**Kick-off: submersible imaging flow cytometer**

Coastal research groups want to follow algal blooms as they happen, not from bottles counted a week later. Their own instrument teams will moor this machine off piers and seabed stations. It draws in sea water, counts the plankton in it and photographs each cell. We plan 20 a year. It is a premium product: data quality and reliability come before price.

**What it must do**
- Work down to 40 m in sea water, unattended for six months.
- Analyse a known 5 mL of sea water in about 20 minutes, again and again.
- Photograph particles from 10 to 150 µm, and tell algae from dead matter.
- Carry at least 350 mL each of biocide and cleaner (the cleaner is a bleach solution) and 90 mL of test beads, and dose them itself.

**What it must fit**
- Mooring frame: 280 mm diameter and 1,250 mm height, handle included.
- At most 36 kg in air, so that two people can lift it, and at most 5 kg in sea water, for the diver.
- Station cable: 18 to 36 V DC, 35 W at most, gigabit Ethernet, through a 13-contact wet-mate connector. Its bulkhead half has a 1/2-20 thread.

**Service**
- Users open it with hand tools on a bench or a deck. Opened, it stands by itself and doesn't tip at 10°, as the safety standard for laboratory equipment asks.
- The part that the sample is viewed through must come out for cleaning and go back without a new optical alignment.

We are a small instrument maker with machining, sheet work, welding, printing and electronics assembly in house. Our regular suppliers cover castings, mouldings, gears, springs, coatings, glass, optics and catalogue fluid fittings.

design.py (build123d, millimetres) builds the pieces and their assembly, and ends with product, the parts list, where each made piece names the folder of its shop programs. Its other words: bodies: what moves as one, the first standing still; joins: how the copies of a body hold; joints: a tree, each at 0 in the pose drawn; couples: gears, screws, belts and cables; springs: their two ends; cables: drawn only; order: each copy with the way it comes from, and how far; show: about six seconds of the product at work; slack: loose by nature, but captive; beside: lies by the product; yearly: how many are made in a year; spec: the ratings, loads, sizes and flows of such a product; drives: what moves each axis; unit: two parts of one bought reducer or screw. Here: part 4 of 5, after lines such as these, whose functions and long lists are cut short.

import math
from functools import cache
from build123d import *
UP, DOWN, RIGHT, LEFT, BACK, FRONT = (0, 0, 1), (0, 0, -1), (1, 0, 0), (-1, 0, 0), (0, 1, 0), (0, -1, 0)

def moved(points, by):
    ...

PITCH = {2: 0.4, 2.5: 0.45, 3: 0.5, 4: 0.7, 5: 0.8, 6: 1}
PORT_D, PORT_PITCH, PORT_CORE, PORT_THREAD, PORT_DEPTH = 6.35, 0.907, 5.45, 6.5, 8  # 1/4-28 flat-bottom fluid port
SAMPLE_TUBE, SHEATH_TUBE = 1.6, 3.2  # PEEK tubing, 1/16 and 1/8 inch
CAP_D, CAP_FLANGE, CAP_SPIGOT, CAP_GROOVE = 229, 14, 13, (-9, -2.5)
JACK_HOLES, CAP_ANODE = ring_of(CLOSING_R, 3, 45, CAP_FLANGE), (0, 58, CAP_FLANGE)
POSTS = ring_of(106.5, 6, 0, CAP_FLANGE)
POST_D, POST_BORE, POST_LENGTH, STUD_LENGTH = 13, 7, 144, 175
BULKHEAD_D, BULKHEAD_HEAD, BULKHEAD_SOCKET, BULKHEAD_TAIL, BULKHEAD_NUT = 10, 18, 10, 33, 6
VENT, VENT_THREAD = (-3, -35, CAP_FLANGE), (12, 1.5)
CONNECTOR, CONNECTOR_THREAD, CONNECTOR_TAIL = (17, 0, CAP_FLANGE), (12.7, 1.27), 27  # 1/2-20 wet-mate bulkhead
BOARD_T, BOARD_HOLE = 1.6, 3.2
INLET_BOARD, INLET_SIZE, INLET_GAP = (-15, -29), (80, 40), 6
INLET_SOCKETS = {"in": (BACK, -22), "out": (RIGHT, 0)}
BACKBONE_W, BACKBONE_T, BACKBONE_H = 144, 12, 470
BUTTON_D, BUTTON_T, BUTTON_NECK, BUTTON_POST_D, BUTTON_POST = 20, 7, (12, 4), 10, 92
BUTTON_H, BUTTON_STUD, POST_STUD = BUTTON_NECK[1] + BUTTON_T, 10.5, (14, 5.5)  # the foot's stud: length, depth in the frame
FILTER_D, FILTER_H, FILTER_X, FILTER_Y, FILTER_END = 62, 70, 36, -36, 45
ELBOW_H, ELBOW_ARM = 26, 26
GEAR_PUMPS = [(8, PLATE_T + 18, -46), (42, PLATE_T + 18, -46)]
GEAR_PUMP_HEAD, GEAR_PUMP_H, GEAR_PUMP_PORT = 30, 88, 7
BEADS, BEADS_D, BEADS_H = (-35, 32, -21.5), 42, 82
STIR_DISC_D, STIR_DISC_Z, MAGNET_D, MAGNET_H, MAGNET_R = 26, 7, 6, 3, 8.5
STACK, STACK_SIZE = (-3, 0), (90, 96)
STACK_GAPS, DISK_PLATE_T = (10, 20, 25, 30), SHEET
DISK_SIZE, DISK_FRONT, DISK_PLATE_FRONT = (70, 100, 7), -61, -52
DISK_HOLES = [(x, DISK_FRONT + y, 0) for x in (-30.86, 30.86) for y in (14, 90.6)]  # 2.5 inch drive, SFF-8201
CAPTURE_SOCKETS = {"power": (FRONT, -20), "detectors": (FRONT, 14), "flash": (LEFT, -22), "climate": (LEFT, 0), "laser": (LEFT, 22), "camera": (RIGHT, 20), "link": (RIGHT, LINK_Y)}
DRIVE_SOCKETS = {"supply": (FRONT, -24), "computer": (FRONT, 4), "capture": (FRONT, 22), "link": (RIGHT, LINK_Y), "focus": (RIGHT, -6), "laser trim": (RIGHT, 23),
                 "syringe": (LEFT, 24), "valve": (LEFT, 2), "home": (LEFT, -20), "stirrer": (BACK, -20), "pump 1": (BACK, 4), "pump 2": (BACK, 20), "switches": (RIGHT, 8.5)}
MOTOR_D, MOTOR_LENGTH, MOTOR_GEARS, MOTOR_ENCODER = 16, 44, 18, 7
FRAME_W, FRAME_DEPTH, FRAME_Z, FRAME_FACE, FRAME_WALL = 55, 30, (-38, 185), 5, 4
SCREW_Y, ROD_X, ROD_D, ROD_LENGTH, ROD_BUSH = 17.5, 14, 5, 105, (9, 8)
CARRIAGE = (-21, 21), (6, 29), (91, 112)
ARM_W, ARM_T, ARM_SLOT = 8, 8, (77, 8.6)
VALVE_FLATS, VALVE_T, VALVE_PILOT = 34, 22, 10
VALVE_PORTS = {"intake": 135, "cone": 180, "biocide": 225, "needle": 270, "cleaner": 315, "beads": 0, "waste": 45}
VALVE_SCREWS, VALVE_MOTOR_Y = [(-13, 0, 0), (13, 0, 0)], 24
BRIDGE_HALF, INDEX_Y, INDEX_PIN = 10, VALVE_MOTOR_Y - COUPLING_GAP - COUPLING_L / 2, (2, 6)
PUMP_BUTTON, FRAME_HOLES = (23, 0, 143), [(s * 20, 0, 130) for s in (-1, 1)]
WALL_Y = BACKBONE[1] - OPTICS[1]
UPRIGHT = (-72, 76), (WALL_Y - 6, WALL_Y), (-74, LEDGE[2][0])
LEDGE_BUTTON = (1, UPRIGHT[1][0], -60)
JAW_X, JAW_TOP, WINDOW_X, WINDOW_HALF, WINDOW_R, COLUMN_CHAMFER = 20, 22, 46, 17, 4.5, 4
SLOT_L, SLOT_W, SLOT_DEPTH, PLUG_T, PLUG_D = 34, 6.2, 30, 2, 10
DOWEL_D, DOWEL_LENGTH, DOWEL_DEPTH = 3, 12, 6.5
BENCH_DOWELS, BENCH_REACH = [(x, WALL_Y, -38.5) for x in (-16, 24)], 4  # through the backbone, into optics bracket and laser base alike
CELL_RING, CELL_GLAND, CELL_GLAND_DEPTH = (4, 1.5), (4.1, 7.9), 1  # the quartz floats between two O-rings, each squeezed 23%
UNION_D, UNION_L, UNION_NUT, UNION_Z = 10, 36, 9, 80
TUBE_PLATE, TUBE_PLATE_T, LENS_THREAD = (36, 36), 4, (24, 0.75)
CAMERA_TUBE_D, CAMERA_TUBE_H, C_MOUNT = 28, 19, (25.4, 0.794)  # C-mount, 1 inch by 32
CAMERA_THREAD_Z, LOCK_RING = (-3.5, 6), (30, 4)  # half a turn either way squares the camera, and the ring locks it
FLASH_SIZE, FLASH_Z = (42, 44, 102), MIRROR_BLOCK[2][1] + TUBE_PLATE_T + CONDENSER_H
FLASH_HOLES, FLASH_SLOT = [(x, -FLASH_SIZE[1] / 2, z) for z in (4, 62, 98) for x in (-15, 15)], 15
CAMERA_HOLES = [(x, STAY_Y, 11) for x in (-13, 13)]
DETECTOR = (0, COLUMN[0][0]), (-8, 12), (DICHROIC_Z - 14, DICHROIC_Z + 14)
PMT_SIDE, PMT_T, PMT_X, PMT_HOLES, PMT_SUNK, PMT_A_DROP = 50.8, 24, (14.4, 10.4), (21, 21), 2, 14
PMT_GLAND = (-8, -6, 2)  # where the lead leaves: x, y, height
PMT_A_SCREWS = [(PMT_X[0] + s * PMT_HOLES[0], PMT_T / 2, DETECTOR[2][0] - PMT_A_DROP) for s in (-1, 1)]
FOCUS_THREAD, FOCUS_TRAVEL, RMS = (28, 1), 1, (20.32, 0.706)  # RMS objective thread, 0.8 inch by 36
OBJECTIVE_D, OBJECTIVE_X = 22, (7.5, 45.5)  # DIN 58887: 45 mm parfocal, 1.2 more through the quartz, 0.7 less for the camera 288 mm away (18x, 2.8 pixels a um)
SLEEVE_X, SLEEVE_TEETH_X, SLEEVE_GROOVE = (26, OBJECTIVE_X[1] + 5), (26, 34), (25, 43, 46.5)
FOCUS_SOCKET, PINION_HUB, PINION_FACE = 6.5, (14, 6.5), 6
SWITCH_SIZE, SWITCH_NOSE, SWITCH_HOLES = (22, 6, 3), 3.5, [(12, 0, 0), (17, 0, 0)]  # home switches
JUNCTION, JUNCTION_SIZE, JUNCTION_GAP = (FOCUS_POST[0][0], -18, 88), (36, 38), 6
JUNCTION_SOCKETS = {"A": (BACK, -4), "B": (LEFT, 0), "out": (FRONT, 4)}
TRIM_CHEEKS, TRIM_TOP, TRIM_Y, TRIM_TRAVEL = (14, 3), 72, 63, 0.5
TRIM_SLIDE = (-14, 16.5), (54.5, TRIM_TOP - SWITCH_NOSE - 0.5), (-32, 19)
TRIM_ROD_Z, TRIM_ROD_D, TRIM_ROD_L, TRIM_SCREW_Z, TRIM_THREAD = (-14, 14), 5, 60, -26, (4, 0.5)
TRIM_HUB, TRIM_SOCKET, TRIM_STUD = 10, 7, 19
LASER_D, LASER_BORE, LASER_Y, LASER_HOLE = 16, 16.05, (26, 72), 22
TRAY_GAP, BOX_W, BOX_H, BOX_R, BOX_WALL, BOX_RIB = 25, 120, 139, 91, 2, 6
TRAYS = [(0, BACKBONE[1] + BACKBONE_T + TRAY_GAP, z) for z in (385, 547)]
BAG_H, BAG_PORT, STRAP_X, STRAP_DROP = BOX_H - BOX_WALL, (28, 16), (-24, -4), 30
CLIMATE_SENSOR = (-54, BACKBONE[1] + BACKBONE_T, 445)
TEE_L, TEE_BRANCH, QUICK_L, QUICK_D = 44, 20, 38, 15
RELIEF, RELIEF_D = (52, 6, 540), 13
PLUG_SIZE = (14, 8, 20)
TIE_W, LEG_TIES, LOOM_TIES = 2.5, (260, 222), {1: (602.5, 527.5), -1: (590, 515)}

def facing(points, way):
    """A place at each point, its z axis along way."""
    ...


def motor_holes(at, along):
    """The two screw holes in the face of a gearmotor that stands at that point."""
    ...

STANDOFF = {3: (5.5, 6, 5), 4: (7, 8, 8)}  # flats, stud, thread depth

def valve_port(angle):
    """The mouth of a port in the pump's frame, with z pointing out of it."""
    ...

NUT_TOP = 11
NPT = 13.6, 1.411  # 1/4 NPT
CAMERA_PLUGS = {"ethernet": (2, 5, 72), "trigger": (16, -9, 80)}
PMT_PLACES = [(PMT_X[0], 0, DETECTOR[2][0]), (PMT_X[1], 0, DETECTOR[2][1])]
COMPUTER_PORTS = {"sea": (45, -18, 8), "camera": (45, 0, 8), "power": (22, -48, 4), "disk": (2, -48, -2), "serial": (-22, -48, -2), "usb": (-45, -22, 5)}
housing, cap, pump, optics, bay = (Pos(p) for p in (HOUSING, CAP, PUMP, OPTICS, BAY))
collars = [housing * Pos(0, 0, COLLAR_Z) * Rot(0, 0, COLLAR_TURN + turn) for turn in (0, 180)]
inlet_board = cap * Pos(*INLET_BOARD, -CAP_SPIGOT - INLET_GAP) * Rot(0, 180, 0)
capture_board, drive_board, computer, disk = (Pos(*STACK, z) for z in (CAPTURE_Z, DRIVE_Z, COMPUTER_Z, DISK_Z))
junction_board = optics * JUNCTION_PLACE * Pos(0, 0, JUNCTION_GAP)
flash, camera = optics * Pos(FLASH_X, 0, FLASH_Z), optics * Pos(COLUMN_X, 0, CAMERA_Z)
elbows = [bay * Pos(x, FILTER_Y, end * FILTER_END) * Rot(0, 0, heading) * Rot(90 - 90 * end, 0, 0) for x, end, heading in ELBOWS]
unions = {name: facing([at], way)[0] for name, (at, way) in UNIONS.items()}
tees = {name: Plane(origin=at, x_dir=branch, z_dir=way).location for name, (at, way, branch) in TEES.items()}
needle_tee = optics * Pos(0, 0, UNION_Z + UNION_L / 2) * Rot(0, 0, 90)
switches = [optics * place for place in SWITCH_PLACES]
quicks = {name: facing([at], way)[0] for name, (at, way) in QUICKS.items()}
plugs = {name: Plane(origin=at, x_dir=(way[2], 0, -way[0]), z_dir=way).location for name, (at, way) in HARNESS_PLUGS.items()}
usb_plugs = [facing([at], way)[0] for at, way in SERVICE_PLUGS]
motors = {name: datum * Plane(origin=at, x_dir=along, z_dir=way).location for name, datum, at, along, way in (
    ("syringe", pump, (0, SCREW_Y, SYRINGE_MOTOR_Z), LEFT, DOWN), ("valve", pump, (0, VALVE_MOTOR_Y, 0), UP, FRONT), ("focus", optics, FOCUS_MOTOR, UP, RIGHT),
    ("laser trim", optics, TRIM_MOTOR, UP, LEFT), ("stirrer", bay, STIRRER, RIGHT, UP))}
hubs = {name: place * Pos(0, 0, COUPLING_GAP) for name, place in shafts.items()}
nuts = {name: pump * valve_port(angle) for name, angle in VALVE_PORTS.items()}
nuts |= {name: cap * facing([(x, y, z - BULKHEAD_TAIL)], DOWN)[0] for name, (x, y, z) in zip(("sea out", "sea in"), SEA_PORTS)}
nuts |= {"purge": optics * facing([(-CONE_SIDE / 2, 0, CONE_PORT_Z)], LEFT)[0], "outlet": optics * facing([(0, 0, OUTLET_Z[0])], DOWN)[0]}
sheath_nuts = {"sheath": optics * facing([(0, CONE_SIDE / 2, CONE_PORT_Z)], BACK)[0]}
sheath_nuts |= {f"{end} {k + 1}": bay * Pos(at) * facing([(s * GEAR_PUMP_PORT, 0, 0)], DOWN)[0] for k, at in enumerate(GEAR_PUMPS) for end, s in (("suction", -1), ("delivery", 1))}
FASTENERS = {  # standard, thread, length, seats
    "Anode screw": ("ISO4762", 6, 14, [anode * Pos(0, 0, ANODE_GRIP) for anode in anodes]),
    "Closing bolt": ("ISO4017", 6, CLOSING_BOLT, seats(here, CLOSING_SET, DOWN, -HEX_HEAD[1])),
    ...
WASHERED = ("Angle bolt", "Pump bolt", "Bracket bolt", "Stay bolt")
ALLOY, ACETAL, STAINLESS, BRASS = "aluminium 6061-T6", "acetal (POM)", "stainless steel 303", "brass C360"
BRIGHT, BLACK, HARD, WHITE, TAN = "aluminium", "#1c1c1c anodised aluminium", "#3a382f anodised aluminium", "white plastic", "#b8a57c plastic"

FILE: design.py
MADE = {
    (ALLOY, HARD): ["Pressure tube", "Tube floor", "Collar half", "Closing sleeve", "End cap", "Cage ring", "Shelf"],
    ("mild steel S235", "#2b2a26 paint"): ["Foot"],
    (ALLOY, BLACK): ["Backbone", "Pump frame", "Lower block", "Upper block", "Motor head", "Carriage", "Valve bridge", "Cell mount", "Beam stop", "Focus bracket",
                     "Condenser tube", "Camera tube", "Detector block", "Detector lid", "Detector plate", "Laser base", "Filter saddle", "Filter strap"],
    (ALLOY, BRIGHT): ["Hanger", "Hanger angle", "Button post", "Bead holder", "Pump plate", "Pump clip", "Optics bracket", "Mirror block",
                      "Optical block", "Cross bar", "Tube plate", "Flash plate", "Flash stay", "Camera plate", "Stay post", "Stir rotor"],
    (ACETAL, "#5a5b5c plastic"): ["Cage post"],
    (ACETAL, WHITE): ["Post bush", "Side guide", "Rear guide", "Low guide", "Guide button", "Focus pinion"],
    ("ABS", WHITE): ["Slot plug"],
    ("ABS", "#c4c6c8 plastic"): ["Grey slot plug"],
    ("PPSU", TAN): ["Sheath cone", "Cell outlet"],  # PPSU for PEEK, as both bear the bleach
    (STAINLESS, "stainless steel"): ["Coupling", "Thrust collar", "Trim screw"],
    ("stainless steel 316", "stainless steel"): ["Needle", "Filter plate", "Disk plate"],
    ("PETG", "#c4c6c8 plastic"): ["Bag box"],
    ("stainless steel 304", "stainless steel"): ["Leg", "Trim spring", "Focus spring"],
    (BRASS, "brass"): ["Laser slide"],
    (BRASS, "nickel"): ["Focus sleeve"],
    ("copper", "copper"): ["Snorkel"],
    ("FR4", "green plastic"): ["Inlet board", "Capture board", "Drive board", "Junction board"],
}


def thread(male, size, start, end):
    d, pitch = size if isinstance(size, tuple) else (size, PITCH[size])
    return {"male": male, "d": d, "pitch": pitch, "from": list(start), "to": list(end)}


def sockets(size, points, way, depth):
    return [thread(False, size, p, Vector(p) - Vector(way).normalized() * depth) for p in points]


def stud(size, z0, z1):
    return [thread(True, size, (0, 0, z0), (0, 0, z1))]


def unit(name, material, finish, grams, threads=None):
    return {"bought": name, "material": material, "finish": finish, "grams": grams} | ({"threads": threads} if threads else {})


def gearmotor_pieces(piece, name):
    return {piece: unit(name, "steel", "black paint", 24, sockets(2, motor_holes((0, 0, 0), RIGHT), UP, 5)), f"{piece} can": unit(name, "steel", "chrome", 12),
            f"{piece} shaft": unit(name, "stainless steel", "steel", 1)}


def standoff(m, length):
    _, long, depth = STANDOFF[m]
    return unit(f"male-female hexagon standoff M{m} x {length} + {long}", "brass", "nickel", round(0.02 * m * m * (length + 2), 1), stud(m, 0, -long) + sockets(m, [(0, 0, length)], UP, depth))


PORT = PORT_D, PORT_PITCH
SLING = "stainless wire rope sling 5 mm with two swaged and sleeved eyes"
WET_MATE = "wet-mate bulkhead connector, 13 contacts, power and Ethernet, anodised aluminium body, with dummy plug and locking sleeve"
BALL_BEARING, LEAD_SET = "flanged ball bearing F624ZZ, 4 x 13 x 5", "lead screw 6 x 1 with machined ends and bronze flange nut"
VALVE, SYRINGE = "ceramic rotary distribution valve, 8 ports 1/4-28, 7 bar", "glass syringe 5 mL, 60 mm stroke, with PTFE plunger seal"
GEAR_PUMP = "micro gear pump with PEEK gears, magnetic coupling, check valve and 12 V 2 W motor"
CAMERA = "monochrome CCD camera 1380 x 1034, gigabit Ethernet, C-mount, 12 V 3 W, with its plugs"
BOUGHT = {
    "Cap O-ring": unit("O-ring 180 x 3.5, drawn as stretched on its groove", "rubber NBR", "black rubber", 7),
    "Face O-ring": unit("O-ring 190 x 3.5, drawn as stretched on its groove", "rubber NBR", "black rubber", 7),
    "Bulkhead O-ring": {"bought": "ORING 10x1.5", "material": "rubber NBR"},
    "Vent O-ring": {"bought": "ORING 12x2", "material": "rubber NBR"}, "Connector O-ring": {"bought": "ORING 12.7x2", "material": "rubber NBR"},
    "Cell O-ring": {"bought": f"ORING {CELL_RING[0]}x{CELL_RING[1]}", "material": "rubber FKM"},
    "Back-up ring": unit("back-up ring 185.5 x 2.7 x 2", "rubber NBR", "black rubber", 4),
    "Anode": unit("sacrificial zinc disc anode 60 x 12 for an M6 screw", "zinc", "zinc", 225), "Closing washer": {"bought": "ISO7089 M6", "finish": "stainless steel"},
    "Cage stud": {"bought": f"ROD M6x{STUD_LENGTH}", "finish": "stainless steel"}, "Post stud": {"bought": f"ROD M4x{POST_STUD[0]}", "finish": "stainless steel"},
    "Cage washer": {"bought": "ISO7089 M6", "finish": "stainless steel"},
    "Dome nut": {"bought": "DIN1587 M6", "finish": "stainless steel"}, "Hanger washer": {"bought": "ISO7089 M6", "finish": "stainless steel"},
    "Hanger nut": {"bought": "ISO7040 M6", "finish": "stainless steel"},
    "Isolator": unit("bushing of a two-piece rubber mount M6, for a 10 mm hole in 5 mm plate", "rubber CR", "black rubber", 1.5),
    "Isolator ring": unit("ring of a two-piece rubber mount M6", "rubber CR", "black rubber", 0.5), "Isolator sleeve": unit("sleeve of a two-piece rubber mount M6", "stainless steel 304", "stainless steel", 2),
    "Shelf grommet": unit("rubber grommet for a 20 mm hole, 20 x 16, 6 mm panel", "rubber CR", "black rubber", 2),
    "Loom grommet": unit("rubber grommet for a 12 mm hole, 12 x 9, 12 mm panel", "rubber CR", "black rubber", 1),
    "Loom tie": unit("nylon cable tie 2.5 x 160, drawn round a plate's edge and a loom", "PA6", "black plastic", 0.3),
    "Leg tie": unit("nylon cable tie 2.5 x 100, drawn round a bar and its tubes", "PA6", "black plastic", 0.2),
    "Handle rope": unit(SLING, "stainless steel 316", "#b9b69a paint", 55), "Rope sleeve": unit(SLING, "copper and heat-shrink", "#333333 plastic", 14),
    "Bulkhead": unit("PEEK bulkhead union, 6 mm compression to 1/4-28", "PEEK", TAN, 7, stud((BULKHEAD_D, 1), -20, -BULKHEAD_TAIL) + sockets(PORT, [(0, 0, -BULKHEAD_TAIL)], DOWN, PORT_THREAD)),
    "Bulkhead nut": unit("bulkhead nut M10 x 1", "PEEK", "#7a1414 plastic", 1, sockets((BULKHEAD_D, 1), [(0, 0, 0)], DOWN, BULKHEAD_NUT)),
    "Inlet screen": unit("inlet strainer, copper mesh over 160 um cloth", "copper", "#d8cfc0 paint", 2),
    "Vent plug": unit("vent and purge plug M12 x 1.5, anodised", "aluminium", "aluminium", 21, stud(VENT_THREAD, 0, -14)),
    "Connector": unit(WET_MATE, "aluminium and neoprene", "black plastic", 70, stud(CONNECTOR_THREAD, 0, -CONNECTOR_TAIL)),
    "Dummy plug": unit(WET_MATE, "neoprene", "#2b2a26 plastic", 30), "Locking sleeve": unit(WET_MATE, "acetal", "#e00808 plastic", 35),
    "Inlet standoff": standoff(3, INLET_GAP), "Junction standoff": standoff(3, JUNCTION_GAP), "Tray standoff": standoff(4, TRAY_GAP),
    "Capture standoff": unit(f"hexagon standoff M3 x {STACK_GAPS[0]}, tapped through", "brass", "nickel", 1.7, sockets(3, [(0, 0, 0)], DOWN, STACK_GAPS[0])),
    **{f"{name} standoff": standoff(3, gap) for name, gap in zip(("Drive", "Computer", "Disk"), STACK_GAPS[1:])},
    "Capsule filter": unit("capsule filter 0.2 um, 1/4 NPT, 5.5 bar, full of water", "PP", "#e8e6dc plastic", 230, stud(NPT, FILTER_END, FILTER_END + 10) + stud(NPT, -FILTER_END, -FILTER_END - 10)),
    "Elbow": unit("compression elbow, 1/4 NPT female to 1/8 inch tube", "PP", "#e8e6dc plastic", 7, sockets(NPT, [(0, 0, 0)], DOWN, 13)),
    "Gear pump": unit(GEAR_PUMP, "stainless steel 316", "stainless steel", 290, sockets(PORT, [(s * GEAR_PUMP_PORT, 0, 0) for s in (-1, 1)], DOWN, PORT_THREAD)),
    "Pump rotor": unit(GEAR_PUMP, "PEEK and ferrite", TAN, 20),
    "Bead reservoir": unit("reservoir with stir bar, dip tube, vent filter and 100 mL of bead suspension", "PP", "#dfe3e0 plastic", 135),
    "Stir magnet": {"bought": f"MAGNET {MAGNET_D}x{MAGNET_H}"},
    "Computer": unit("PC/104 single-board computer, 12 V 5 W, two gigabit Ethernet ports, with heat sink", "FR4", "#3c4a2a plastic", 260),
    "Disk": unit("solid-state drive, 2.5 inch, SATA, 5 V 1 W", "aluminium", "#2a2a2c paint", 60, sockets(3, DISK_HOLES, DOWN, 5)),
    "Bearing outer": unit(BALL_BEARING, "bearing steel", "steel", 2.6), "Bearing inner": unit(BALL_BEARING, "bearing steel", "steel", 0.8),
    "Lead screw": unit(LEAD_SET, "stainless steel 303", "stainless steel", 20), "Lead nut": unit(LEAD_SET, "bronze", "bronze", 10),
    "Guide rod": unit(f"hardened and ground shaft {ROD_D} h6 x {ROD_LENGTH}", "stainless steel 420", "steel", 16),
    "Rod bush": unit("sintered bronze bush 5 x 9 x 8", "sintered bronze", "bronze", 2.4),
    "Home flag": {"bought": "ISO2338 2x10"}, "Dowel": {"bought": f"ISO2338 {DOWEL_D}x{DOWEL_LENGTH}"}, "Bench dowel": {"bought": f"ISO2338 {DOWEL_D}x{BACKBONE_T + 2 * BENCH_REACH}"},
    "Detector pin": {"bought": f"ISO2338 {DOWEL_D}x{DETECTOR[2][1] - DETECTOR[2][0]}", "finish": "stainless steel"},
    "Trim rod": unit(f"hardened and ground shaft {TRIM_ROD_D} h6 x {TRIM_ROD_L}", "stainless steel 420", "steel", 9),
    "Home switch": unit("flat inductive proximity sensor 5 V, flush, factor 1: 1 mm range on all metals", "PC", "black plastic", 1),
    "Home sensor": unit("slotted optical sensor 5 V", "PC", "black plastic", 1),
    "Index sensor": unit("slotted optical sensor 5 V with two ears", "PC", "black plastic", 1), "Index pin": {"bought": "ISO2338 2x6", "finish": "stainless steel"},
    "Valve body": unit(VALVE, "PEEK and ceramic", "#26251f plastic", 55, sockets(3, VALVE_SCREWS, BACK, 7) + [
        t for a in (90, *VALVE_PORTS.values()) for t in sockets(PORT, [valve_port(a).position], valve_port(a).z_axis.direction, PORT_THREAD)]),
    "Valve rotor": unit(VALVE, "ceramic", WHITE, 6),
    "Syringe barrel": unit(SYRINGE, "glass", "clear", 18, stud(PORT, 1, -5)),
    "Syringe plunger": unit(SYRINGE, "stainless steel 316", "stainless steel", 12, sockets(3, [(0, 0, CARRIAGE[2][1] - ARM_T - VALVE_FLATS / 2)], UP, 5)),
    **gearmotor_pieces("Syringe motor", "brushless servo planetary gear motor 16 mm, 12 V 3 W, 66:1, 180 rpm, 0.1 N m, ball bearings, 64-line encoder"),
    **gearmotor_pieces("Valve motor", "planetary gear motor 16 mm, 12 V 3 W, 592:1, 15 rpm, 0.3 N m, encoder"),
    **gearmotor_pieces("Small motor", "planetary gear motor 16 mm, 12 V 1 W, 66:1, 150 rpm, 0.04 N m, ball bearings, encoder"),
    "Fold mirror": unit("front-surface mirror 20 x 27.5 x 6", "glass", "chrome", 8), "Dichroic": unit("dichroic mirror 590 nm short pass, 20 x 27.5 x 6", "glass", "clear", 8),
    "Seal tape": unit("tamper seal tape over the laser path", "PVC", "#c8141e plastic", 0.1),
    "Flow cell": unit("quartz flow cell 8 x 8 x 20, channel 860 x 180 um with a funnel inlet", "glass", "clear", 3),
    "Objective": unit("microscope objective 10x, NA 0.2, DIN 160 mm, 45 mm parfocal, RMS thread, plain 22 mm barrel", "brass and glass", "chrome", 70, stud(RMS, OBJECTIVE_X[1], OBJECTIVE_X[1] + 4.5)),
    "Condenser lens": unit("aspheric condenser lens 22 mm", "glass", "clear", 5), "Green filter": unit("bandpass filter 530 nm in a flanged 20 mm ring", "glass and aluminium", "aluminium", 4),
    "Thrust washer": unit("PTFE thrust washer 22.2 x 28 x 1", "PTFE", WHITE, 0.5),
    "Lock ring": unit("knurled lock ring M24 x 0.75", "aluminium", BLACK, 3, sockets(LENS_THREAD, [(0, 0, 0)], DOWN, LOCK_RING[1])),
    "Mirror cube": unit("mirror cube 10 mm with 680 nm bandpass", "glass", "clear", 2.5), "Dichroic cube": unit("dichroic cube 10 mm, 635 nm long pass", "glass", "clear", 2.5),
    "Flash": unit("xenon flash module 12 V, 1 us, with its own supply", "aluminium", "#b9b7a8 paint", 290, sockets(3, FLASH_HOLES, FRONT, 6)),
    "Camera": unit(CAMERA, "aluminium", "#1d1f26 paint", 110, sockets(3, CAMERA_HOLES, FRONT, 4) + sockets(C_MOUNT, [(0, 0, 0)], DOWN, 5)),
    "Camera plug": unit(CAMERA, "zinc", "#b8ad90 paint", 12),
    "PMT A": unit("photomultiplier module for side scatter, 5 V", "aluminium", "#232322 paint", 110, sockets(2.5, moved(PMT_A_SCREWS, -Vector(PMT_PLACES[0])), BACK, 6)),
    "PMT B": unit("photomultiplier module for chlorophyll fluorescence, 5 V", "aluminium", "#232322 paint", 110),
    "Laser": unit("diode laser module 635 nm, 4.5 mW, 5 V, with focusing lenses", "brass", "black paint", 45),
    "Reagent bag": unit("laminate reagent bag with 400 mL of biocide or cleaner", "laminate", "#d5d9d6 plastic", 430),
    "Bag strap": unit("hook-and-loop strap 20 mm with self-adhesive ends", "fabric", "black fabric", 2),
    "Desiccant": unit("silica gel sachet, self-adhesive", "paper", WHITE, 10),
    "Climate sensor": unit("humidity and temperature sensor module 5 V", "FR4", "blue plastic", 2),
    "Tube nut": unit("PEEK nut and ferrule 1/4-28 for 1/16 inch tube", "PEEK", TAN, 1, stud(PORT, 2, -5)),
    "Sheath nut": unit("PEEK nut and ferrule 1/4-28 for 1/8 inch tube", "PEEK", TAN, 1, stud(PORT, 2, -5)),
    "Needle nut": unit("long nut and ferrule 1/4-28", "stainless steel 316", "stainless steel", 9, stud(PORT, 2, -5)),
    "Union": unit("PEEK union 1/4-28 with two nuts", "PEEK", TAN, 4), "Tee": unit("PEEK tee 1/4-28 with three nuts", "PEEK", TAN, 6),
    "Needle tee": unit("short PEEK tee 1/4-28 with three nuts", "PEEK", TAN, 5), "Relief valve": unit("PEEK in-line relief valve, opens at 1 bar, with two nuts", "PEEK", TAN, 7),
    "Quick coupler": unit("self-sealing quick coupling for 1/16 inch tube", "PEEK", TAN, 8),
    "Detector plug": unit("keyed in-line plug pair, 8 ways", "PA6", WHITE, 3), "Harness plug": unit("keyed in-line plug pair, 6 ways", "PA6", "black plastic", 3),
    "Service plug": unit("USB plug on a service lead", "PVC", "#d9d4c0 plastic", 8),
    **{name: {"bought": f"{standard} M{m}x{length}", "finish": "stainless steel"} for name, (standard, m, length, _) in FASTENERS.items()},
    **{f"{name} washer": {"bought": "ISO7089 M5", "finish": "stainless steel"} for name in WASHERED},
}
PIECES = {name: {"folder": name.lower().replace(" ", "_"), "material": material, "finish": finish} for (material, finish), names in MADE.items() for name in names} | BOUGHT
PIECES["Grey slot plug"]["folder"] = "slot_plug"
PIECES["Boss screw"]["finish"] = PIECES["Lid screw"]["finish"] = "blackened steel"
PIECES["End cap"]["threads"] = sockets(6, POSTS + JACK_HOLES, UP, CAP_FLANGE)
PIECES["Button post"]["threads"] = sockets(4, [(0, 0, 0)], DOWN, 10) + stud(4, BUTTON_POST + 1.5, BUTTON_POST + BUTTON_STUD)
PIECES["Condenser tube"]["threads"] = stud(LENS_THREAD, -1.2, -TUBE_PLATE_T)
PIECES["Camera tube"]["threads"] = stud(LENS_THREAD, *CAMERA_THREAD_Z) + stud(C_MOUNT, CAMERA_TUBE_H + 1.2, CAMERA_TUBE_H + TUBE_PLATE_T)
PIECES["Tube plate"]["threads"] = sockets(LENS_THREAD, [(0, 0, 0)], DOWN, TUBE_PLATE_T)
PIECES["Guide button"]["threads"] = sockets(4, [(0, 0, 0)], DOWN, BUTTON_H)
PIECES["Pump frame"]["threads"] = sockets(4, [PUMP_BUTTON], FRONT, 7.5)
PIECES["Optics bracket"]["threads"] = sockets(4, [LEDGE_BUTTON], FRONT, WALL_Y - UPRIGHT[1][0])
PIECES["Focus sleeve"]["threads"] = stud(FOCUS_THREAD, SLEEVE_GROOVE[2], SLEEVE_X[1])
PIECES["Optical block"]["threads"] = sockets(FOCUS_THREAD, [(WINDOW_X, 0, 0)], LEFT, FOCUS_SOCKET)

PIECES["Trim screw"]["threads"] = stud(TRIM_THREAD, TRIM_HUB + 1.5, TRIM_HUB + TRIM_STUD)
PIECES["Laser slide"]["threads"] = sockets(TRIM_THREAD, [(TRIM_SLIDE[0][1], TRIM_Y, TRIM_SCREW_Z)], RIGHT, TRIM_SLIDE[0][1] - TRIM_SLIDE[0][0])


# Tubes and cables


def mouth(place, z, run):
    """The end of a line at z on a fitting's axis, and the corner that lies run beyond it."""
    return [(place * Pos(0, 0, z + math.copysign(k, z or 1))).position for k in (0, run)]


def nut(name, run=8):
    return mouth((nuts | sheath_nuts)[name], NUT_TOP, run)


def union(name, end, run=8):
    return mouth(unions[name], end * UNION_L / 2, run)


def tee(name, end, run=8):
    """End 1 or -1 of a tee, or 0 for its branch."""
    return mouth(tees[name], end * TEE_L / 2, run) if end else mouth(tees[name] * Rot(0, 90, 0), TEE_BRANCH, run)


def quick(name, end, run=8):
    return mouth(quicks[name], end * QUICK_L / 2, run)


def elbow(k, run=14):
    return mouth(elbows[k] * Pos(0, 0, ELBOW_H) * Rot(0, 90, 0), ELBOW_ARM, run)


def plug(name, end, run=10):
    return mouth(plugs[name], end * PLUG_SIZE[2] / 2, run)


def motor_tail(name, run=9):
    return mouth(motors[name], -MOTOR_LENGTH, run)


def motor_side(name, run):
    return out_of(motors[name], (0, MOTOR_D / 2, 4 - MOTOR_LENGTH), BACK, run)


def switch_lead(k, run):
    return out_of(switches[k], (SWITCH_SIZE[0] - 2, 0, SWITCH_SIZE[2] / 2), RIGHT, run)


def tied(heights, x, y):
    """The corners above and below a straight run down through two ties."""
    return [(x, y, heights[0] + 30), (x, y, heights[1] - 30)]


def out_of(place, at, way, run):
    return mouth(place * facing([at], way)[0], 0, run)


def socket_point(size, way, along):
    """Where a socket's mouth lies on its board's edge."""
    return (way[0] * size[0] / 2, along) if way[0] else (along, way[1] * size[1] / 2)


BOARDS = {"inlet": (inlet_board, INLET_SIZE, INLET_SOCKETS), "capture": (capture_board, STACK_SIZE, CAPTURE_SOCKETS),
          "drive": (drive_board, STACK_SIZE, DRIVE_SOCKETS), "junction": (junction_board, JUNCTION_SIZE, JUNCTION_SOCKETS)}


def socket(board, name, run=10, aside=0):
    """A lead's plug sits 4 deep in its socket."""
    place, size, table = BOARDS[board]
    way, along = table[name]
    return out_of(place, Vector(*socket_point(size, way, along + aside), BOARD_T + 2.4) - Vector(way) * 4, way, run + 4)


def port(name, way, run=12):
    return out_of(computer, COMPUTER_PORTS[name], way, run)


def line(d, finish, start, corners, end, moves="chassis"):
    """A tube or cable from start by way of corners to end, with every corner rounded."""
    points = [Vector(p) for p in (*start, *corners, *reversed(end))]
    legs = [b - a for a, b in zip(points, points[1:])]
    need = [0, *[math.tan(math.radians(a.get_angle(b)) / 2) + 0.02 for a, b in zip(legs, legs[1:])], 0]
    radii = [0.98 * leg.length / (need[k] + need[k + 1]) for k, leg in enumerate(legs)]
    through = [(points[0], legs[0])]
    for k, corner in enumerate(points[1:-1]):
        cut = min(min(radii[k], radii[k + 1]) * need[k + 1], 30)
        through += [(corner - legs[k].normalized() * cut, legs[k]), (corner + legs[k + 1].normalized() * cut, legs[k + 1])]
    through = [a for a, b in zip(through, through[1:] + [(points[-1], None)]) if a is through[0] or min((a[0] - b[0]).length, (a[0] - points[0]).length) > 1.5] + [(points[-1], legs[-1])]
    return {"d": d, "finish": finish, "through": [[moves if k == 0 else "chassis", [round(v, 1) for v in p], [round(v, 3) for v in way.normalized()]] for k, (p, way) in enumerate(through)]}


GREEN, STRAW, RED, SOOT, BLUE, YELLOW, IVORY, PINK = (f"{c} plastic" for c in ("#2f7a45", "#c2ab78", "#b01818", "#1a1a1a", "#1d3f96", "#e0c418", "#e6e2d4", "#e07f98"))
bag_ports = [Pos(at) * Pos(*BAG_PORT, BOX_WALL + BAG_H + 4) for at in TRAYS]
TUBES = [
    # Sample: intake, screen union, valve, syringe, needle, cell
    line(SAMPLE_TUBE, GREEN, nut("sea in", 3), [], union("intake", 1, 3)),
    line(SAMPLE_TUBE, GREEN, union("intake", -1), [(0, -52, 705), (-27, -30, 660), (-28, -8, 590)], nut("intake")),
    line(SAMPLE_TUBE, GREEN, nut("needle", 7), [], mouth(needle_tee, UNION_L / 2, 9)),
    line(SAMPLE_TUBE, GREEN, nut("cone", 7), [(-37, 3, 480), (-33, -2, 452), (-34, -12, 428)], nut("purge", 6)),
    line(SAMPLE_TUBE, GREEN, nut("outlet", 7), [(-26, -30, 323), (-24, -36, 338), (-20, -44, 335)], tee("cell", 0, 5)),
    # Waste, relief and overflow leave by the exhaust
    line(SAMPLE_TUBE, GREEN, nut("waste"), [(21, 5, 580)], tee("relief", 0, 10)),
    line(SAMPLE_TUBE, GREEN, out_of(needle_tee, (TEE_BRANCH, 0, 0), RIGHT, 8), [], mouth(Pos(RELIEF), -TEE_L / 2, 45)),
    line(SAMPLE_TUBE, GREEN, mouth(Pos(RELIEF), TEE_L / 2, 3), [], tee("relief", -1, 3)),
    line(SAMPLE_TUBE, GREEN, tee("relief", 1), [(47, 6, 690), (49, -30, 696), (58, -43, 696)], tee("exhaust", -1, 3)),
    line(SAMPLE_TUBE, GREEN, tee("cell", 1, 26), [(-82, -34, 325), (-80, -30, 430), (-80, -28, 600), (-60, -30, 682), (-30, -40, 700)], tee("exhaust", 0, 16)),
    line(SAMPLE_TUBE, GREEN, tee("exhaust", 1, 3), [], union("exhaust", -1, 3)),
    line(SAMPLE_TUBE, GREEN, union("exhaust", 1, 3), [], nut("sea out", 3)),
    # Reagents: bag, quick coupling in the foot, valve
    line(SAMPLE_TUBE, GREEN, nut("biocide"), [(-40, 4, 488), (-76, 2, 466), (-80, 4, 420), (-80, 8, 330), *tied(LEG_TIES, -84, 16.1), (-83, 6, 150), (-81, 4, 60), (-50, 0, 28), (-26, -14, 34), (-21, -34, 50)], quick("biocide", 1)),
    line(SAMPLE_TUBE, GREEN, nut("cleaner"), [(40, 4, 495), (78, 2, 470), (82, 3, 340), *tied(LEG_TIES, 84, 16.1), (83, 7, 150), (81, 7, 53), (47, 13, 26), (-10, 6, 26), (-9, -10, 44)], quick("cleaner", 1)),
    line(SAMPLE_TUBE, GREEN, mouth(bag_ports[0], 0, 9), [(73, 48, 535), (73, 48, 380), (61, 55, 364), (61, 53, 334), (61, 46, 314), (61, 46, 270), (60, 46, 180), (60, 44, 40), (58, 20, 13), (48, -40, 13)], quick("biocide", -1, 9)),
    line(SAMPLE_TUBE, GREEN, mouth(bag_ports[1], 0, 12), [(75, 46, 700), (75, 46, 400), (64, 54, 370), (64, 52, 336), (64, 41, 314), (64, 41, 270), (60, 38, 180), (60, 36, 40), (52, 20, 13), (46, -22, 13)], quick("cleaner", -1, 9)),
    line(SAMPLE_TUBE, GREEN, nut("beads"), [(44, 0, 520), (78, -2, 490), (80, 0, 340), *tied(LEG_TIES, 79, 16.1), (66, 13, 178), (56, 40, 190), (20, 54, 186), (-20, 46, 188)], mouth(bay * Pos(BEADS), BEADS_H + 6, 12)),
    # Sheath: cell, right filter, both pumps in parallel, left filter, cone
    line(SHEATH_TUBE, STRAW, tee("cell", -1, 31), [(76, -18, 324), (80, -4, 310), *tied(LEG_TIES, 81.5, 15.3), (68, 12, 186), (52, 30, 187)], union("sheath", -1, 12)),
    line(SHEATH_TUBE, STRAW, union("sheath", 1, 36), [(-60, -4, 184), (-46, -38, 192), (-16, -36, 184)], elbow(1, 12)),
    line(SHEATH_TUBE, STRAW, elbow(3, 18), [(30, 26, 27), (-6, 50, 27), (-6, 80, 60), (-8, 82, 146)], tee("suction", 1, 24)),
    line(SHEATH_TUBE, STRAW, tee("suction", -1, 40), [], nut("suction 1", 13)),
    line(SHEATH_TUBE, STRAW, tee("suction", 0, 13), [(41, 64, 38)], nut("suction 2", 13)),
    line(SHEATH_TUBE, STRAW, nut("delivery 1", 18), [(20, 72, 33)], tee("delivery", -1, 14)),
    line(SHEATH_TUBE, STRAW, nut("delivery 2", 13), [(62, 60, 38), (58, 64, 105)], tee("delivery", 0, 13)),
    line(SHEATH_TUBE, STRAW, tee("delivery", 1, 21), [(-6, 62, 178), (-10, 22, 177)], elbow(0, 22)),
    line(SHEATH_TUBE, STRAW, elbow(2, 16), [(-83, -11, 101), *reversed(tied(LEG_TIES, -81.5, 15.3)), (-82, -6, 332), (-79, -10, 354), (-84, 9, 404), (-43, 11, 411.5)], nut("sheath", 11)),
]
ethernet, trigger = (out_of(camera, CAMERA_PLUGS[name], UP, 16) for name in ("ethernet", "trigger"))
tail = lambda x, run: out_of(cap * Pos(CONNECTOR), (x, 0, -CONNECTOR_TAIL), DOWN, run)
CABLES = [
    line(2.5, RED, tail(-4, 23), [(6, 14, 781), (6, 23, 804)], socket("inlet", "in", 8)),
    line(2, RED, socket("inlet", "out", 24, 1.5), [(-67, -25, 707), *tied(LOOM_TIES[-1], -79, 14.5), (-82, -26, 312), (-77, -27, 272), (-57, -50, 286)], socket("drive", "supply", 11, -2.5)),
    line(2, SOOT, socket("inlet", "out", 13, -1.5), [(-74, -33, 743), (-62, -23, 691), *tied(LOOM_TIES[-1], -80.5, 12.5), (-78, -8, 441), (-79, -31, 277), (-58, -58, 261), (-25, -75, 259)], socket("drive", "supply", 14, 2.5)),
    line(5, BLUE, tail(2.5, 34), [(42, -4, 730), (82, 2, 690), *tied(LOOM_TIES[1], 79.6, 12.4), (87, -2, 440), (86, -4, 310), (84, -8, 262), (76, -18, 242)], port("sea", RIGHT, 16)),
    line(5, BLUE, ethernet, [(65, 13, 725), (71, 12, 681), *tied(LOOM_TIES[1], 74.5, 13.4), (87, 9, 440), (86, 8, 298), (86, 4, 250)], port("camera", RIGHT, 28)),
    line(4, SOOT, trigger, [(71, -13, 740), (70, 4, 715), *tied(LOOM_TIES[1], 76.3, 8.9), (85, -12, 440), (84, -19, 333)], plug("camera", 1)),
    line(3, RED, plug("camera", -1, 14), [(60, -5, 268), (77, 24, 291)], socket("capture", "camera", 9)),
    line(3, RED, out_of(flash, (0, 1, FLASH_SIZE[2] + 6), UP, 16), [(-76.5, 9, 566), (-76.5, 9, 488), (-80, -12, 439), (-78, -33, 325), (-76, -21, 283)], socket("capture", "flash", 14)),
    line(4.5, SOOT, motor_side("syringe", 17), [(-25, 58, 770), (-21, 6, 772), (-50, -6, 772), (-70, 2, 755), (-74, 6, 715), (-74, 6, 650), *tied(LOOM_TIES[-1], -74.5, 13.4), (-73, 12, 436), (-79, 11, 329), (-74, 16, 274)], socket("drive", "syringe", 13)),
    line(3, SOOT, motor_side("valve", 20), [(-43, 43, 533), (-41, 43, 502), (-42, 42, 400), (-59, 44, 326), (-58, 42, 277), (-75, 13, 259)], socket("drive", "valve", 18)),
    line(1.5, BLUE, out_of(pump, (-6, FRAME_DEPTH + 2.5, 88), LEFT, 30), [(-50, 46, 590), (-50, 46, 400), (-62, 46, 330), (-62, 45, 280), (-72, 20, 250), (-72, -20, 252)], socket("drive", "home", 14, 2)),
    line(1.5, BLUE, out_of(pump, (0, INDEX_Y + 4.5, BRIDGE_HALF + 1.5), BACK, 18), [(-47, 49, 542), (-47, 48, 400), (-62, 39, 330), (-62, 39, 280), (-70, 18, 247), (-70, -22, 249)], socket("drive", "home", 12, -2)),
    line(1.5, GREEN, out_of(Pos(CLIMATE_SENSOR), (0, 3, -18), DOWN, 22), [(-58, 35, 330), (-58, 35, 285), (-69, 12, 277)], socket("capture", "climate", 8)),
    line(2, RED, mouth(optics * facing([(0, 0, 0)], BACK)[0], LASER_Y[1], 10), [(-36, 60, 370), (-52, 44, 330), (-53, 44, 286), (-62, 28, 286)], socket("capture", "laser", 8), "laser slide"),
    line(3, SOOT, out_of(motors["laser trim"], (-MOTOR_D / 2, 0, 4 - MOTOR_LENGTH), LEFT, 14), [(60, 40, 315), (56, 40, 276), (67, 25, 265)], socket("drive", "laser trim", 10)),
    line(1.5, BLUE, switch_lead(0, 20), [(83, -9, 350), (82, -10, 300), (72, 6, 272)], socket("drive", "switches", 12, -2)),
    line(1.5, BLUE, switch_lead(1, 8), [(-42, 56, 322), (42, 50, 320), (55, 36, 314), (55, 36, 280), (60, 20, 268)], socket("drive", "switches", 10, 2)),
    line(2, PINK, motor_tail("focus", 7), [(-36, -52, 394), (-28, -50, 402)], plug("detectors", -1, 5)),
    line(4, SOOT, out_of(optics * Pos(PMT_PLACES[0]), (*PMT_GLAND[:2], -PMT_SIDE - PMT_GLAND[2]), DOWN, 7), [], socket("junction", "A", 12)),
    line(2.5, SOOT, out_of(optics * Pos(PMT_PLACES[1]), (*PMT_GLAND[:2], PMT_SIDE + PMT_GLAND[2]), UP, 11), [(-25, -22, 662), (-25, -16, 590), (-22, -10, 500), (17, 1, 495), (25, -4, 468)], socket("junction", "B", 12)),
    line(2.5, YELLOW, socket("junction", "out", 9), [(22, -16, 434), (22, 40, 433), (50, 42, 420), (52, 44, 378), (52, 58, 362), (48, 56, 331), (54, 43, 314), (50, 39, 276), (58, -20, 286), (47, -65, 285), (11, -66, 286)], socket("capture", "detectors", 5)),
    line(2.5, IVORY, plug("detectors", 1, 15), [(1, -46, 453), (17, -14, 433), (19, 44, 436), (50, 44, 384), (60, 58, 362), (57, 56, 332), (55, 46, 305), (59, 48, 281), (70, -6, 264)], socket("drive", "focus", 11)),
    line(2.5, YELLOW, socket("drive", "computer", 12), [(22, -66, 246), (44, -64, 232), (52, -62, 206), (70, -54, 214), (66, -56, 238), (40, -70, 240)], port("power", FRONT, 12)),
    line(2, RED, socket("drive", "capture", 14), [(0, -72, 250), (-23, -70, 268)], socket("capture", "power", 12)),
    line(2, RED, socket("capture", "link", 14), [(62, -32, 276)], socket("drive", "link", 12)),
    line(3, IVORY, port("serial", FRONT, 3), [(-39, -74, 225), (14, -65, 221), (34, -52, 207), (49, -56, 227), (54, -51, 263)], socket("drive", "link", 10, -3)),
    line(4, "#d8143c plastic", port("disk", FRONT, 25), [], out_of(disk, (4, DISK_FRONT, 4), FRONT, 12)),
    line(3, SOOT, motor_side("stirrer", 26), [(-28, 77, 110), (-23, 68, 240)], socket("drive", "stirrer", 14)),
    line(3, SOOT, socket("drive", "pump 2", 7), [(56, 55, 247), (60, 5, 225), (60, -15, 226)], plug("pumps", 1)),
    line(3, SOOT, plug("pumps", -1, 10), [(52, 8, 178), (42, 35, 178)], out_of(bay * Pos(GEAR_PUMPS[1]), (0, 0, GEAR_PUMP_H), UP, 12)),
    line(3, SOOT, socket("drive", "pump 1", 12), [(4, 58, 196), (8, 40, 176)], out_of(bay * Pos(GEAR_PUMPS[0]), (0, 0, GEAR_PUMP_H), UP, 12)),
    line(5, "#4a4a4c plastic", socket("drive", "computer", 18, -7), [(-16, -70, 250), (-18, -78, 226)], out_of(disk, (-17, DISK_FRONT, 4), FRONT, 13)),
    line(3.5, IVORY, port("usb", LEFT, 22), [], mouth(usb_plugs[0], 0, 12)),
    line(3.5, IVORY, out_of(computer, (-45, -26, 5), LEFT, 18), [], mouth(usb_plugs[1], 0, 12)),
]


# Order of assembly


def copies(name, *numbers):
    return [f"{name}-{k}" for k in numbers or (1,)]


def run_of(name, count):
    return copies(name, *range(1, count + 1))


def put(names, way=None, travel=0):
    names = copies(names) if isinstance(names, str) else names
    return {"put": names} | ({"from": [round(v, 4) for v in way], "travel": travel} if way else {})


def along(names, place, travel, way=1):
    return put(names, place.z_axis.direction * way, travel)


def screw_in(name, *numbers):
    """Steps that drive the screws of that name, one for each direction, washers first."""
    _, _, length, places = FASTENERS[name]
    ways = {}
    for k in numbers or range(1, len(places) + 1):
        ways.setdefault(tuple(round(v, 4) + 0 for v in places[k - 1].z_axis.direction), []).append(k)
    kinds = [f"{name} washer"] * (name in WASHERED) + [name]
    return [put(copies(kind, *ks), way, max(length + 3, 12)) for way, ks in ways.items() for kind in kinds]


def group(name, steps, way, travel):
    return [{"group": name, "steps": steps}, put([f"@{name}"], way, travel)]


def motor_in(piece, k, name):
    """A gearmotor onto its seat, and its two screws."""
    first = 2 * list(motors).index(name) + 1
    return [along([f"{piece}-{k}", f"{piece} can-{k}", f"{piece} shaft-{k}"], motors[name], 25, -1), *screw_in("Motor screw", first, first + 1)]


def nuts_in(*names):
    return [along(copies(piece, k), place, 9) for piece, table in (("Tube nut", nuts), ("Sheath nut", sheath_nuts)) for k, (name, place) in enumerate(table.items(), 1) if name in names]


def stretched(names):
    return {"put": names, "in_place": "opened"}


def bearing(k):
    return [f"Bearing outer-{k}", f"Bearing inner-{k}"]


def mirror_in(glass, cover):
    return [put([glass], FRONT, SLOT_DEPTH + 2), put([cover], FRONT, 5)]


PUMP_STEPS = [
    put("Pump frame"),
    *group("screw and carriage", [
        put("Lower block"), put(bearing(1), UP, 8), put(run_of("Guide rod", 2), UP, 15),
        *group("carriage", [put("Carriage"), put(copies("Rod bush", 1, 2), DOWN, 12), put(copies("Rod bush", 3, 4), UP, 12), put("Home flag", BACK, 8)], UP, 100), put(["Lead screw-1", "Lead nut-1"], UP, 102),
        *group("thrust block", [put("Upper block"), put(bearing(2), DOWN, 8), put(bearing(3), UP, 8)], UP, 40),
        put("Thrust collar", UP, 28), *screw_in("Set screw", 3), put("Home sensor", BACK, 10), *screw_in("Home screw")], BACK, 55),
    *screw_in("Block screw"),
    *group("syringe drive", [put("Motor head"), *motor_in("Syringe motor", 1, "syringe"), put("Coupling", DOWN, 35), *screw_in("Set screw", 1)], UP, 28),
    *screw_in("Head screw"), *screw_in("Boss screw"), *screw_in("Set screw", 2),
    put("Pump plate", FRONT, 10), *screw_in("Pump plate screw"),
    *group("valve and syringe", [put(["Valve body-1", "Valve rotor-1"]), put(["Syringe barrel-1", "Syringe plunger-1"], UP, 10), *nuts_in(*VALVE_PORTS)], FRONT, 30),
    *group("valve drive", [put("Valve bridge"), *motor_in("Valve motor", 1, "valve"), put(["Coupling-2"], FRONT, 16), *screw_in("Set screw", 4),
                           along("Index pin", hubs["valve"] * Rot(90, 0, 0), 10)], BACK, 30),
    *screw_in("Valve screw"), *screw_in("Set screw", 5), put("Index sensor", UP, 8), *screw_in("Index screw"), *screw_in("Plunger screw"),
]
CELL_STEPS = [
    put("Cell mount"),
    *group("cell on outlet", [put("Cell outlet"), put("Cell O-ring", UP, 5), put("Flow cell", UP, 5)], DOWN, 48), *screw_in("Outlet screw"), *nuts_in("outlet"),
    *group("cone", [put("Sheath cone"), put(["Cell O-ring-2"], DOWN, 5), put("Needle nut", UP, 10), put("Needle", UP, 62), put("Needle tee", UP, 20), *nuts_in("sheath", "purge")], UP, 25),
    *screw_in("Cone screw"), put("Beam stop", FRONT, 10), *screw_in("Stop screw"),
]
DETECTOR_STEPS = [
    put("Detector block"), put("Detector pin", UP, 30), put(["Mirror cube-1", "Dichroic cube-1"], FRONT, 25), put("Detector lid", FRONT, 15), *screw_in("Lid screw"),
    put("Detector plate", BACK, 10), *screw_in("Detector plate screw"), put(["PMT A-1", "PMT B-1"], FRONT, 30), *screw_in("PMT A screw"), *screw_in("PMT B screw"),
]
COLUMN_STEPS = [
    put("Optical block"), *mirror_in("Fold mirror-2", "Grey slot plug-1"), *mirror_in("Dichroic-1", "Slot plug-2"), put("Seal tape", FRONT, 5),
    put(["Tube plate-2"], UP, 10), *screw_in("Tube plate screw", 5, 6, 7, 8), *group("camera tube", [put("Camera tube"), put("Lock ring", DOWN, 10)], UP, 8), put(["Camera-1", "Camera plug-1"], UP, 8),
    put("Camera plate", FRONT, 10), *screw_in("Camera screw"),
    *group("detectors", DETECTOR_STEPS, LEFT, 20), *screw_in("Detector screw"), put(copies("Dowel", 8, 9), LEFT, 10),
    *group("objective", [put("Focus sleeve"), put("Objective", LEFT, 28)], LEFT, 35), put("Thrust washer", LEFT, 22), put("Focus spring", LEFT, 22),
    put("Home switch", BACK, 8), *screw_in("Switch screw", 1, 2),
]
OPTICS_STEPS = [
    put("Optics bracket"), put(run_of("Dowel", 7), UP, 10),
    *group("column", COLUMN_STEPS, UP, 10), *screw_in("Ledge screw", 3, 4),
    *group("flash side", [
        put("Mirror block"), *mirror_in("Fold mirror-1", "Slot plug-1"), put("Green filter", RIGHT, 6), put("Tube plate", UP, 10), *screw_in("Tube plate screw", 1, 2, 3, 4),
        put("Condenser tube", UP, 8), put("Condenser lens", UP, 25), put("Flash", UP, 8), put("Flash plate", FRONT, 10), *screw_in("Flash screw"),
        put("Flash stay", BACK, 10), *screw_in("Stay screw")], UP, 10),
    *screw_in("Ledge screw", 1, 2),
    {"group": "flow cell", "steps": CELL_STEPS}, {"put": ["@flow cell"], "path": [[-9, 0, 0], [0, -60, 0]]}, *screw_in("Ledge screw", 5, 6),
    *group("focus drive", [put("Focus bracket"), *motor_in("Small motor", 1, "focus"), put("Focus pinion", RIGHT, 10), *screw_in("Set screw", 6)], FRONT, 45),
    *screw_in("Focus screw"), put(run_of("Junction standoff", 2), LEFT, 8), put("Junction board", LEFT, 5), *screw_in("Junction screw"),
    put("Cross bar", FRONT, 10), *screw_in("Bar screw"),
]
LASER_STEPS = [
    put("Laser base"), *motor_in("Small motor", 2, "laser trim"),
    {"group": "slide", "steps": [put("Laser slide"), put("Trim screw", RIGHT, 20)]}, {"put": ["@slide"], "path": [[-6.8, 0, 0], [0, 25, 0]]},
    put("Trim spring", BACK, 20), put(run_of("Trim rod", 2), RIGHT, 70), *screw_in("Set screw", 7), put("Laser", BACK, 55),
    put(["Height screw-1"], UP, 14), put(["Height screw-2"], DOWN, 26), put(["Set screw-9"], LEFT, 30),
]
BAY_STEPS = [
    put("Filter plate"), put(run_of("Filter saddle", 2), FRONT, 10), *screw_in("Saddle screw"),
    *[put([f"Gear pump-{k}", f"Pump rotor-{k}"], BACK, 10) for k in (1, 2)], *screw_in("Gear pump screw"), *nuts_in("suction 1", "delivery 1", "suction 2", "delivery 2"),
    *group("beads", [put("Bead holder"), *motor_in("Small motor", 3, "stirrer"), *group("stir rotor", [put("Stir rotor"), put(run_of("Stir magnet", 2), UP, 6)], UP, 32),
                     put(["Set screw-8"], BACK, 32), put("Bead reservoir", UP, 16), *screw_in("Reservoir screw")], BACK, 10),
    *screw_in("Holder screw"),
]
STACK_STEPS = [
    put("Capture board"), put(run_of("Drive standoff", 4), DOWN, 8), put(run_of("Capture standoff", 4), UP, 8),
    put("Drive board", DOWN, 25), put(run_of("Computer standoff", 4), DOWN, 8), put("Computer", DOWN, 25), put(run_of("Disk standoff", 4), DOWN, 8),
    *group("disk", [put("Disk plate"), put("Disk", UP, 10), *screw_in("Disk screw")], DOWN, 15), *screw_in("Stack screw"),
]
CAP_STEPS = [
    put("End cap"), stretched(["Back-up ring-1"]), stretched(["Cap O-ring-1"]), put("Face O-ring", DOWN, 20),
    put(run_of("Bulkhead O-ring", 2) + ["Vent O-ring-1", "Connector O-ring-1"], UP, 5), put(run_of("Bulkhead", 2), UP, 40), put(run_of("Bulkhead nut", 2), DOWN, 10),
    *nuts_in("sea out", "sea in"), put(run_of("Snorkel", 2), UP, 15), put("Inlet screen", UP, 8), put("Vent plug", UP, 18),
    put(["Connector-1", "Dummy plug-1", "Locking sleeve-1"], UP, 30), put("Anode", UP, 5), *screw_in("Anode screw", 1),
    put(run_of("Inlet standoff", 4), DOWN, 8), put("Inlet board", DOWN, 10), *screw_in("Inlet screw"), put(run_of("Hanger", 2), DOWN, 10), *screw_in("Hanger screw"),
    *[{"put": copies("Isolator", k), "path": [[0, 0, 5.5], [0, way * 30, 0]]} for k, way in ((1, -1), (2, 1))],
]
ORDER = [
    put("Backbone"), put(run_of("Bench dowel", 2), FRONT, 20), put("Shelf", DOWN, 10), *screw_in("Shelf screw"), stretched(["Loom grommet-1", *run_of("Shelf grommet", 2)]),
    put(["Leg-1"], RIGHT, 20), put(["Leg-2"], LEFT, 20), *screw_in("Leg screw"),
    *group("sheath pumps", BAY_STEPS, FRONT, 80), *screw_in("Plate screw"),
    *[step for k in (1, 2) for step in group(f"filter {k}", [put(copies("Capsule filter", k)), put(copies("Elbow", k), UP, 15), put(copies("Elbow", k + 2), DOWN, 15)], FRONT, 70)],
    put(run_of("Filter strap", 2), FRONT, 40), *screw_in("Clamp screw"), put("Foot", DOWN, 10), *screw_in("Foot screw"),
    *group("board stack", STACK_STEPS, FRONT, 140), *screw_in("Stack bolt"),
    *group("syringe pump", PUMP_STEPS, FRONT, 80), put("Pump clip", FRONT, 10), *screw_in("Clip screw"), *screw_in("Pump bolt"),
    put(run_of("Stay post", 2), FRONT, 10), *screw_in("Post bolt"),
    {"group": "optics", "steps": OPTICS_STEPS}, {"put": ["@optics"], "path": [[0, -BENCH_REACH - 2, 0], [0, 0, 2], [0, -64, 0]]}, *screw_in("Bracket bolt"), *screw_in("Stay bolt"),
    *group("laser trim", LASER_STEPS, BACK, 35), *screw_in("Laser base screw"), put(["Home switch-2"], BACK, 8), *screw_in("Switch screw", 3, 4), put(["Tee-2"], FRONT, 50),
    put(run_of("Post stud", 2), FRONT, 10), put(run_of("Button post", 2), FRONT, 12), put(run_of("Guide button", 2), FRONT, 14),
    put(copies("Side guide", 1, 2), RIGHT, 10), put(copies("Side guide", 3, 4), LEFT, 10), *screw_in("Guide screw"), put(run_of("Rear guide", 2), DOWN, 16), *screw_in("Rear guide screw"),
    put(run_of("Low guide", 2), BACK, 20), *screw_in("Low guide screw"),
    put(["Climate sensor-1", "Desiccant-1"], BACK, 10), *screw_in("Sensor screw"),
    *[step for k, way in ((1, FRONT), (2, BACK)) for step in group(f"angle {k}", [put(copies("Hanger angle", k)), *screw_in("Hanger bolt", k)], way, 30)], *screw_in("Angle bolt"),
    put(run_of("Isolator sleeve", 2), UP, 25), put(run_of("Isolator ring", 2), UP, 25),
    *group("cap", CAP_STEPS, UP, 30),
    *[{"put": copies(name, k), "path": [[0, 0, lift], [0, way * 30, 0]]} for k, way in ((1, -1), (2, 1)) for name, lift in (("Hanger washer", 9.2), ("Hanger nut", 7.4))],
    put(run_of("Tray standoff", 8), BACK, 10),
    *[step for k in (1, 2) for step in group(f"bag {k}", [put(copies("Bag box", k)), put(copies("Reagent bag", k), UP, BOX_H), put(copies("Bag strap", k), UP, 35)], BACK, 45)],
    *screw_in("Tray screw"), put(["Tee-5", "Relief valve-1"], RIGHT, 60),
    put(copies("Tee", 1), FRONT, 50), put(copies("Union", 1, 2), FRONT, 50), put(["Union-3"], BACK, 70), put(copies("Tee", 3, 4), BACK, 30),
    *[{"put": copies("Quick coupler", k), "path": [[0, 0, 9], [0, -80, 0]]} for k in (2, 1)],
    put("Detector plug", FRONT, 30), put(run_of("Harness plug", 2) + run_of("Service plug", 2), FRONT, 5),
    {"put": run_of("Loom tie", 4) + run_of("Leg tie", 4), "in_place": "tied"},
    put(run_of("Cage stud", 6), UP, 15), put(run_of("Post bush", 6), UP, STUD_LENGTH), put(run_of("Cage post", 6), UP, STUD_LENGTH),
    put(["Handle rope-1", "Rope sleeve-1", "Rope sleeve-2"], UP, 50), put("Cage ring", UP, 90), put(run_of("Cage washer", 6), UP, 12), put(run_of("Dome nut", 6), UP, 10),
    *group("housing", [put("Pressure tube"), put("Tube floor", DOWN, 35), put(["Anode-2"], DOWN, 15), *screw_in("Anode screw", 2),
                       *[put(copies("Collar half", k + 1), half.y_axis.direction * -1, 120) for k, half in enumerate(collars)], *screw_in("Collar screw")], RIGHT, 50),
    *[put(run_of(f"Closing {name}", 6), UP, 10) for name in ("bolt", "sleeve", "washer")],
]


def hinge(name, body, place):
    return {"name": name, "type": "hinge", "on": "chassis", "moves": body, "at": list(place.position), "axis": list(place.z_axis.direction)}


def drive(joint, piece, k, rated, peak, speed):
    return {"joint": joint, "by": [f"{piece}-{k}", f"{piece} shaft-{k}"], "rated": rated, "peak": peak, "speed": speed}


product = {
    "name": "Submersible imaging flow cytometer",
    "yearly": 20,
    "pieces": PIECES,
    "bodies": {
        "chassis": ["Backbone-1"],
        "handle": ["Handle rope-1", *run_of("Rope sleeve", 2)],
        "carriage": ["Carriage-1", "Lead nut-1", "Home flag-1", "Syringe plunger-1", "Plunger screw-1", *run_of("Rod bush", 4)],
        "lead screw": ["Lead screw-1", "Thrust collar-1", "Coupling-1", "Syringe motor shaft-1", *run_of("Bearing inner", 3), *run_of("Set screw", 3)],
        "valve rotor": ["Valve rotor-1", "Coupling-2", "Index pin-1", "Valve motor shaft-1", *copies("Set screw", 4, 5)],
        "objective": ["Focus sleeve-1", "Objective-1", "Thrust washer-1"],
        "focus pinion": ["Focus pinion-1", "Small motor shaft-1", "Set screw-6"],
        "laser slide": ["Laser slide-1", "Laser-1", "Set screw-9", *run_of("Height screw", 2)],
        "trim screw": ["Trim screw-1", "Small motor shaft-2", "Set screw-7"],
        "stir rotor": ["Stir rotor-1", "Small motor shaft-3", "Set screw-8", *run_of("Stir magnet", 2)],
        "pump rotor 1": ["Pump rotor-1"],
        "pump rotor 2": ["Pump rotor-2"],
    },
    "beside": [copy for name in ("bolt", "washer", "sleeve") for copy in run_of(f"Closing {name}", 6)],
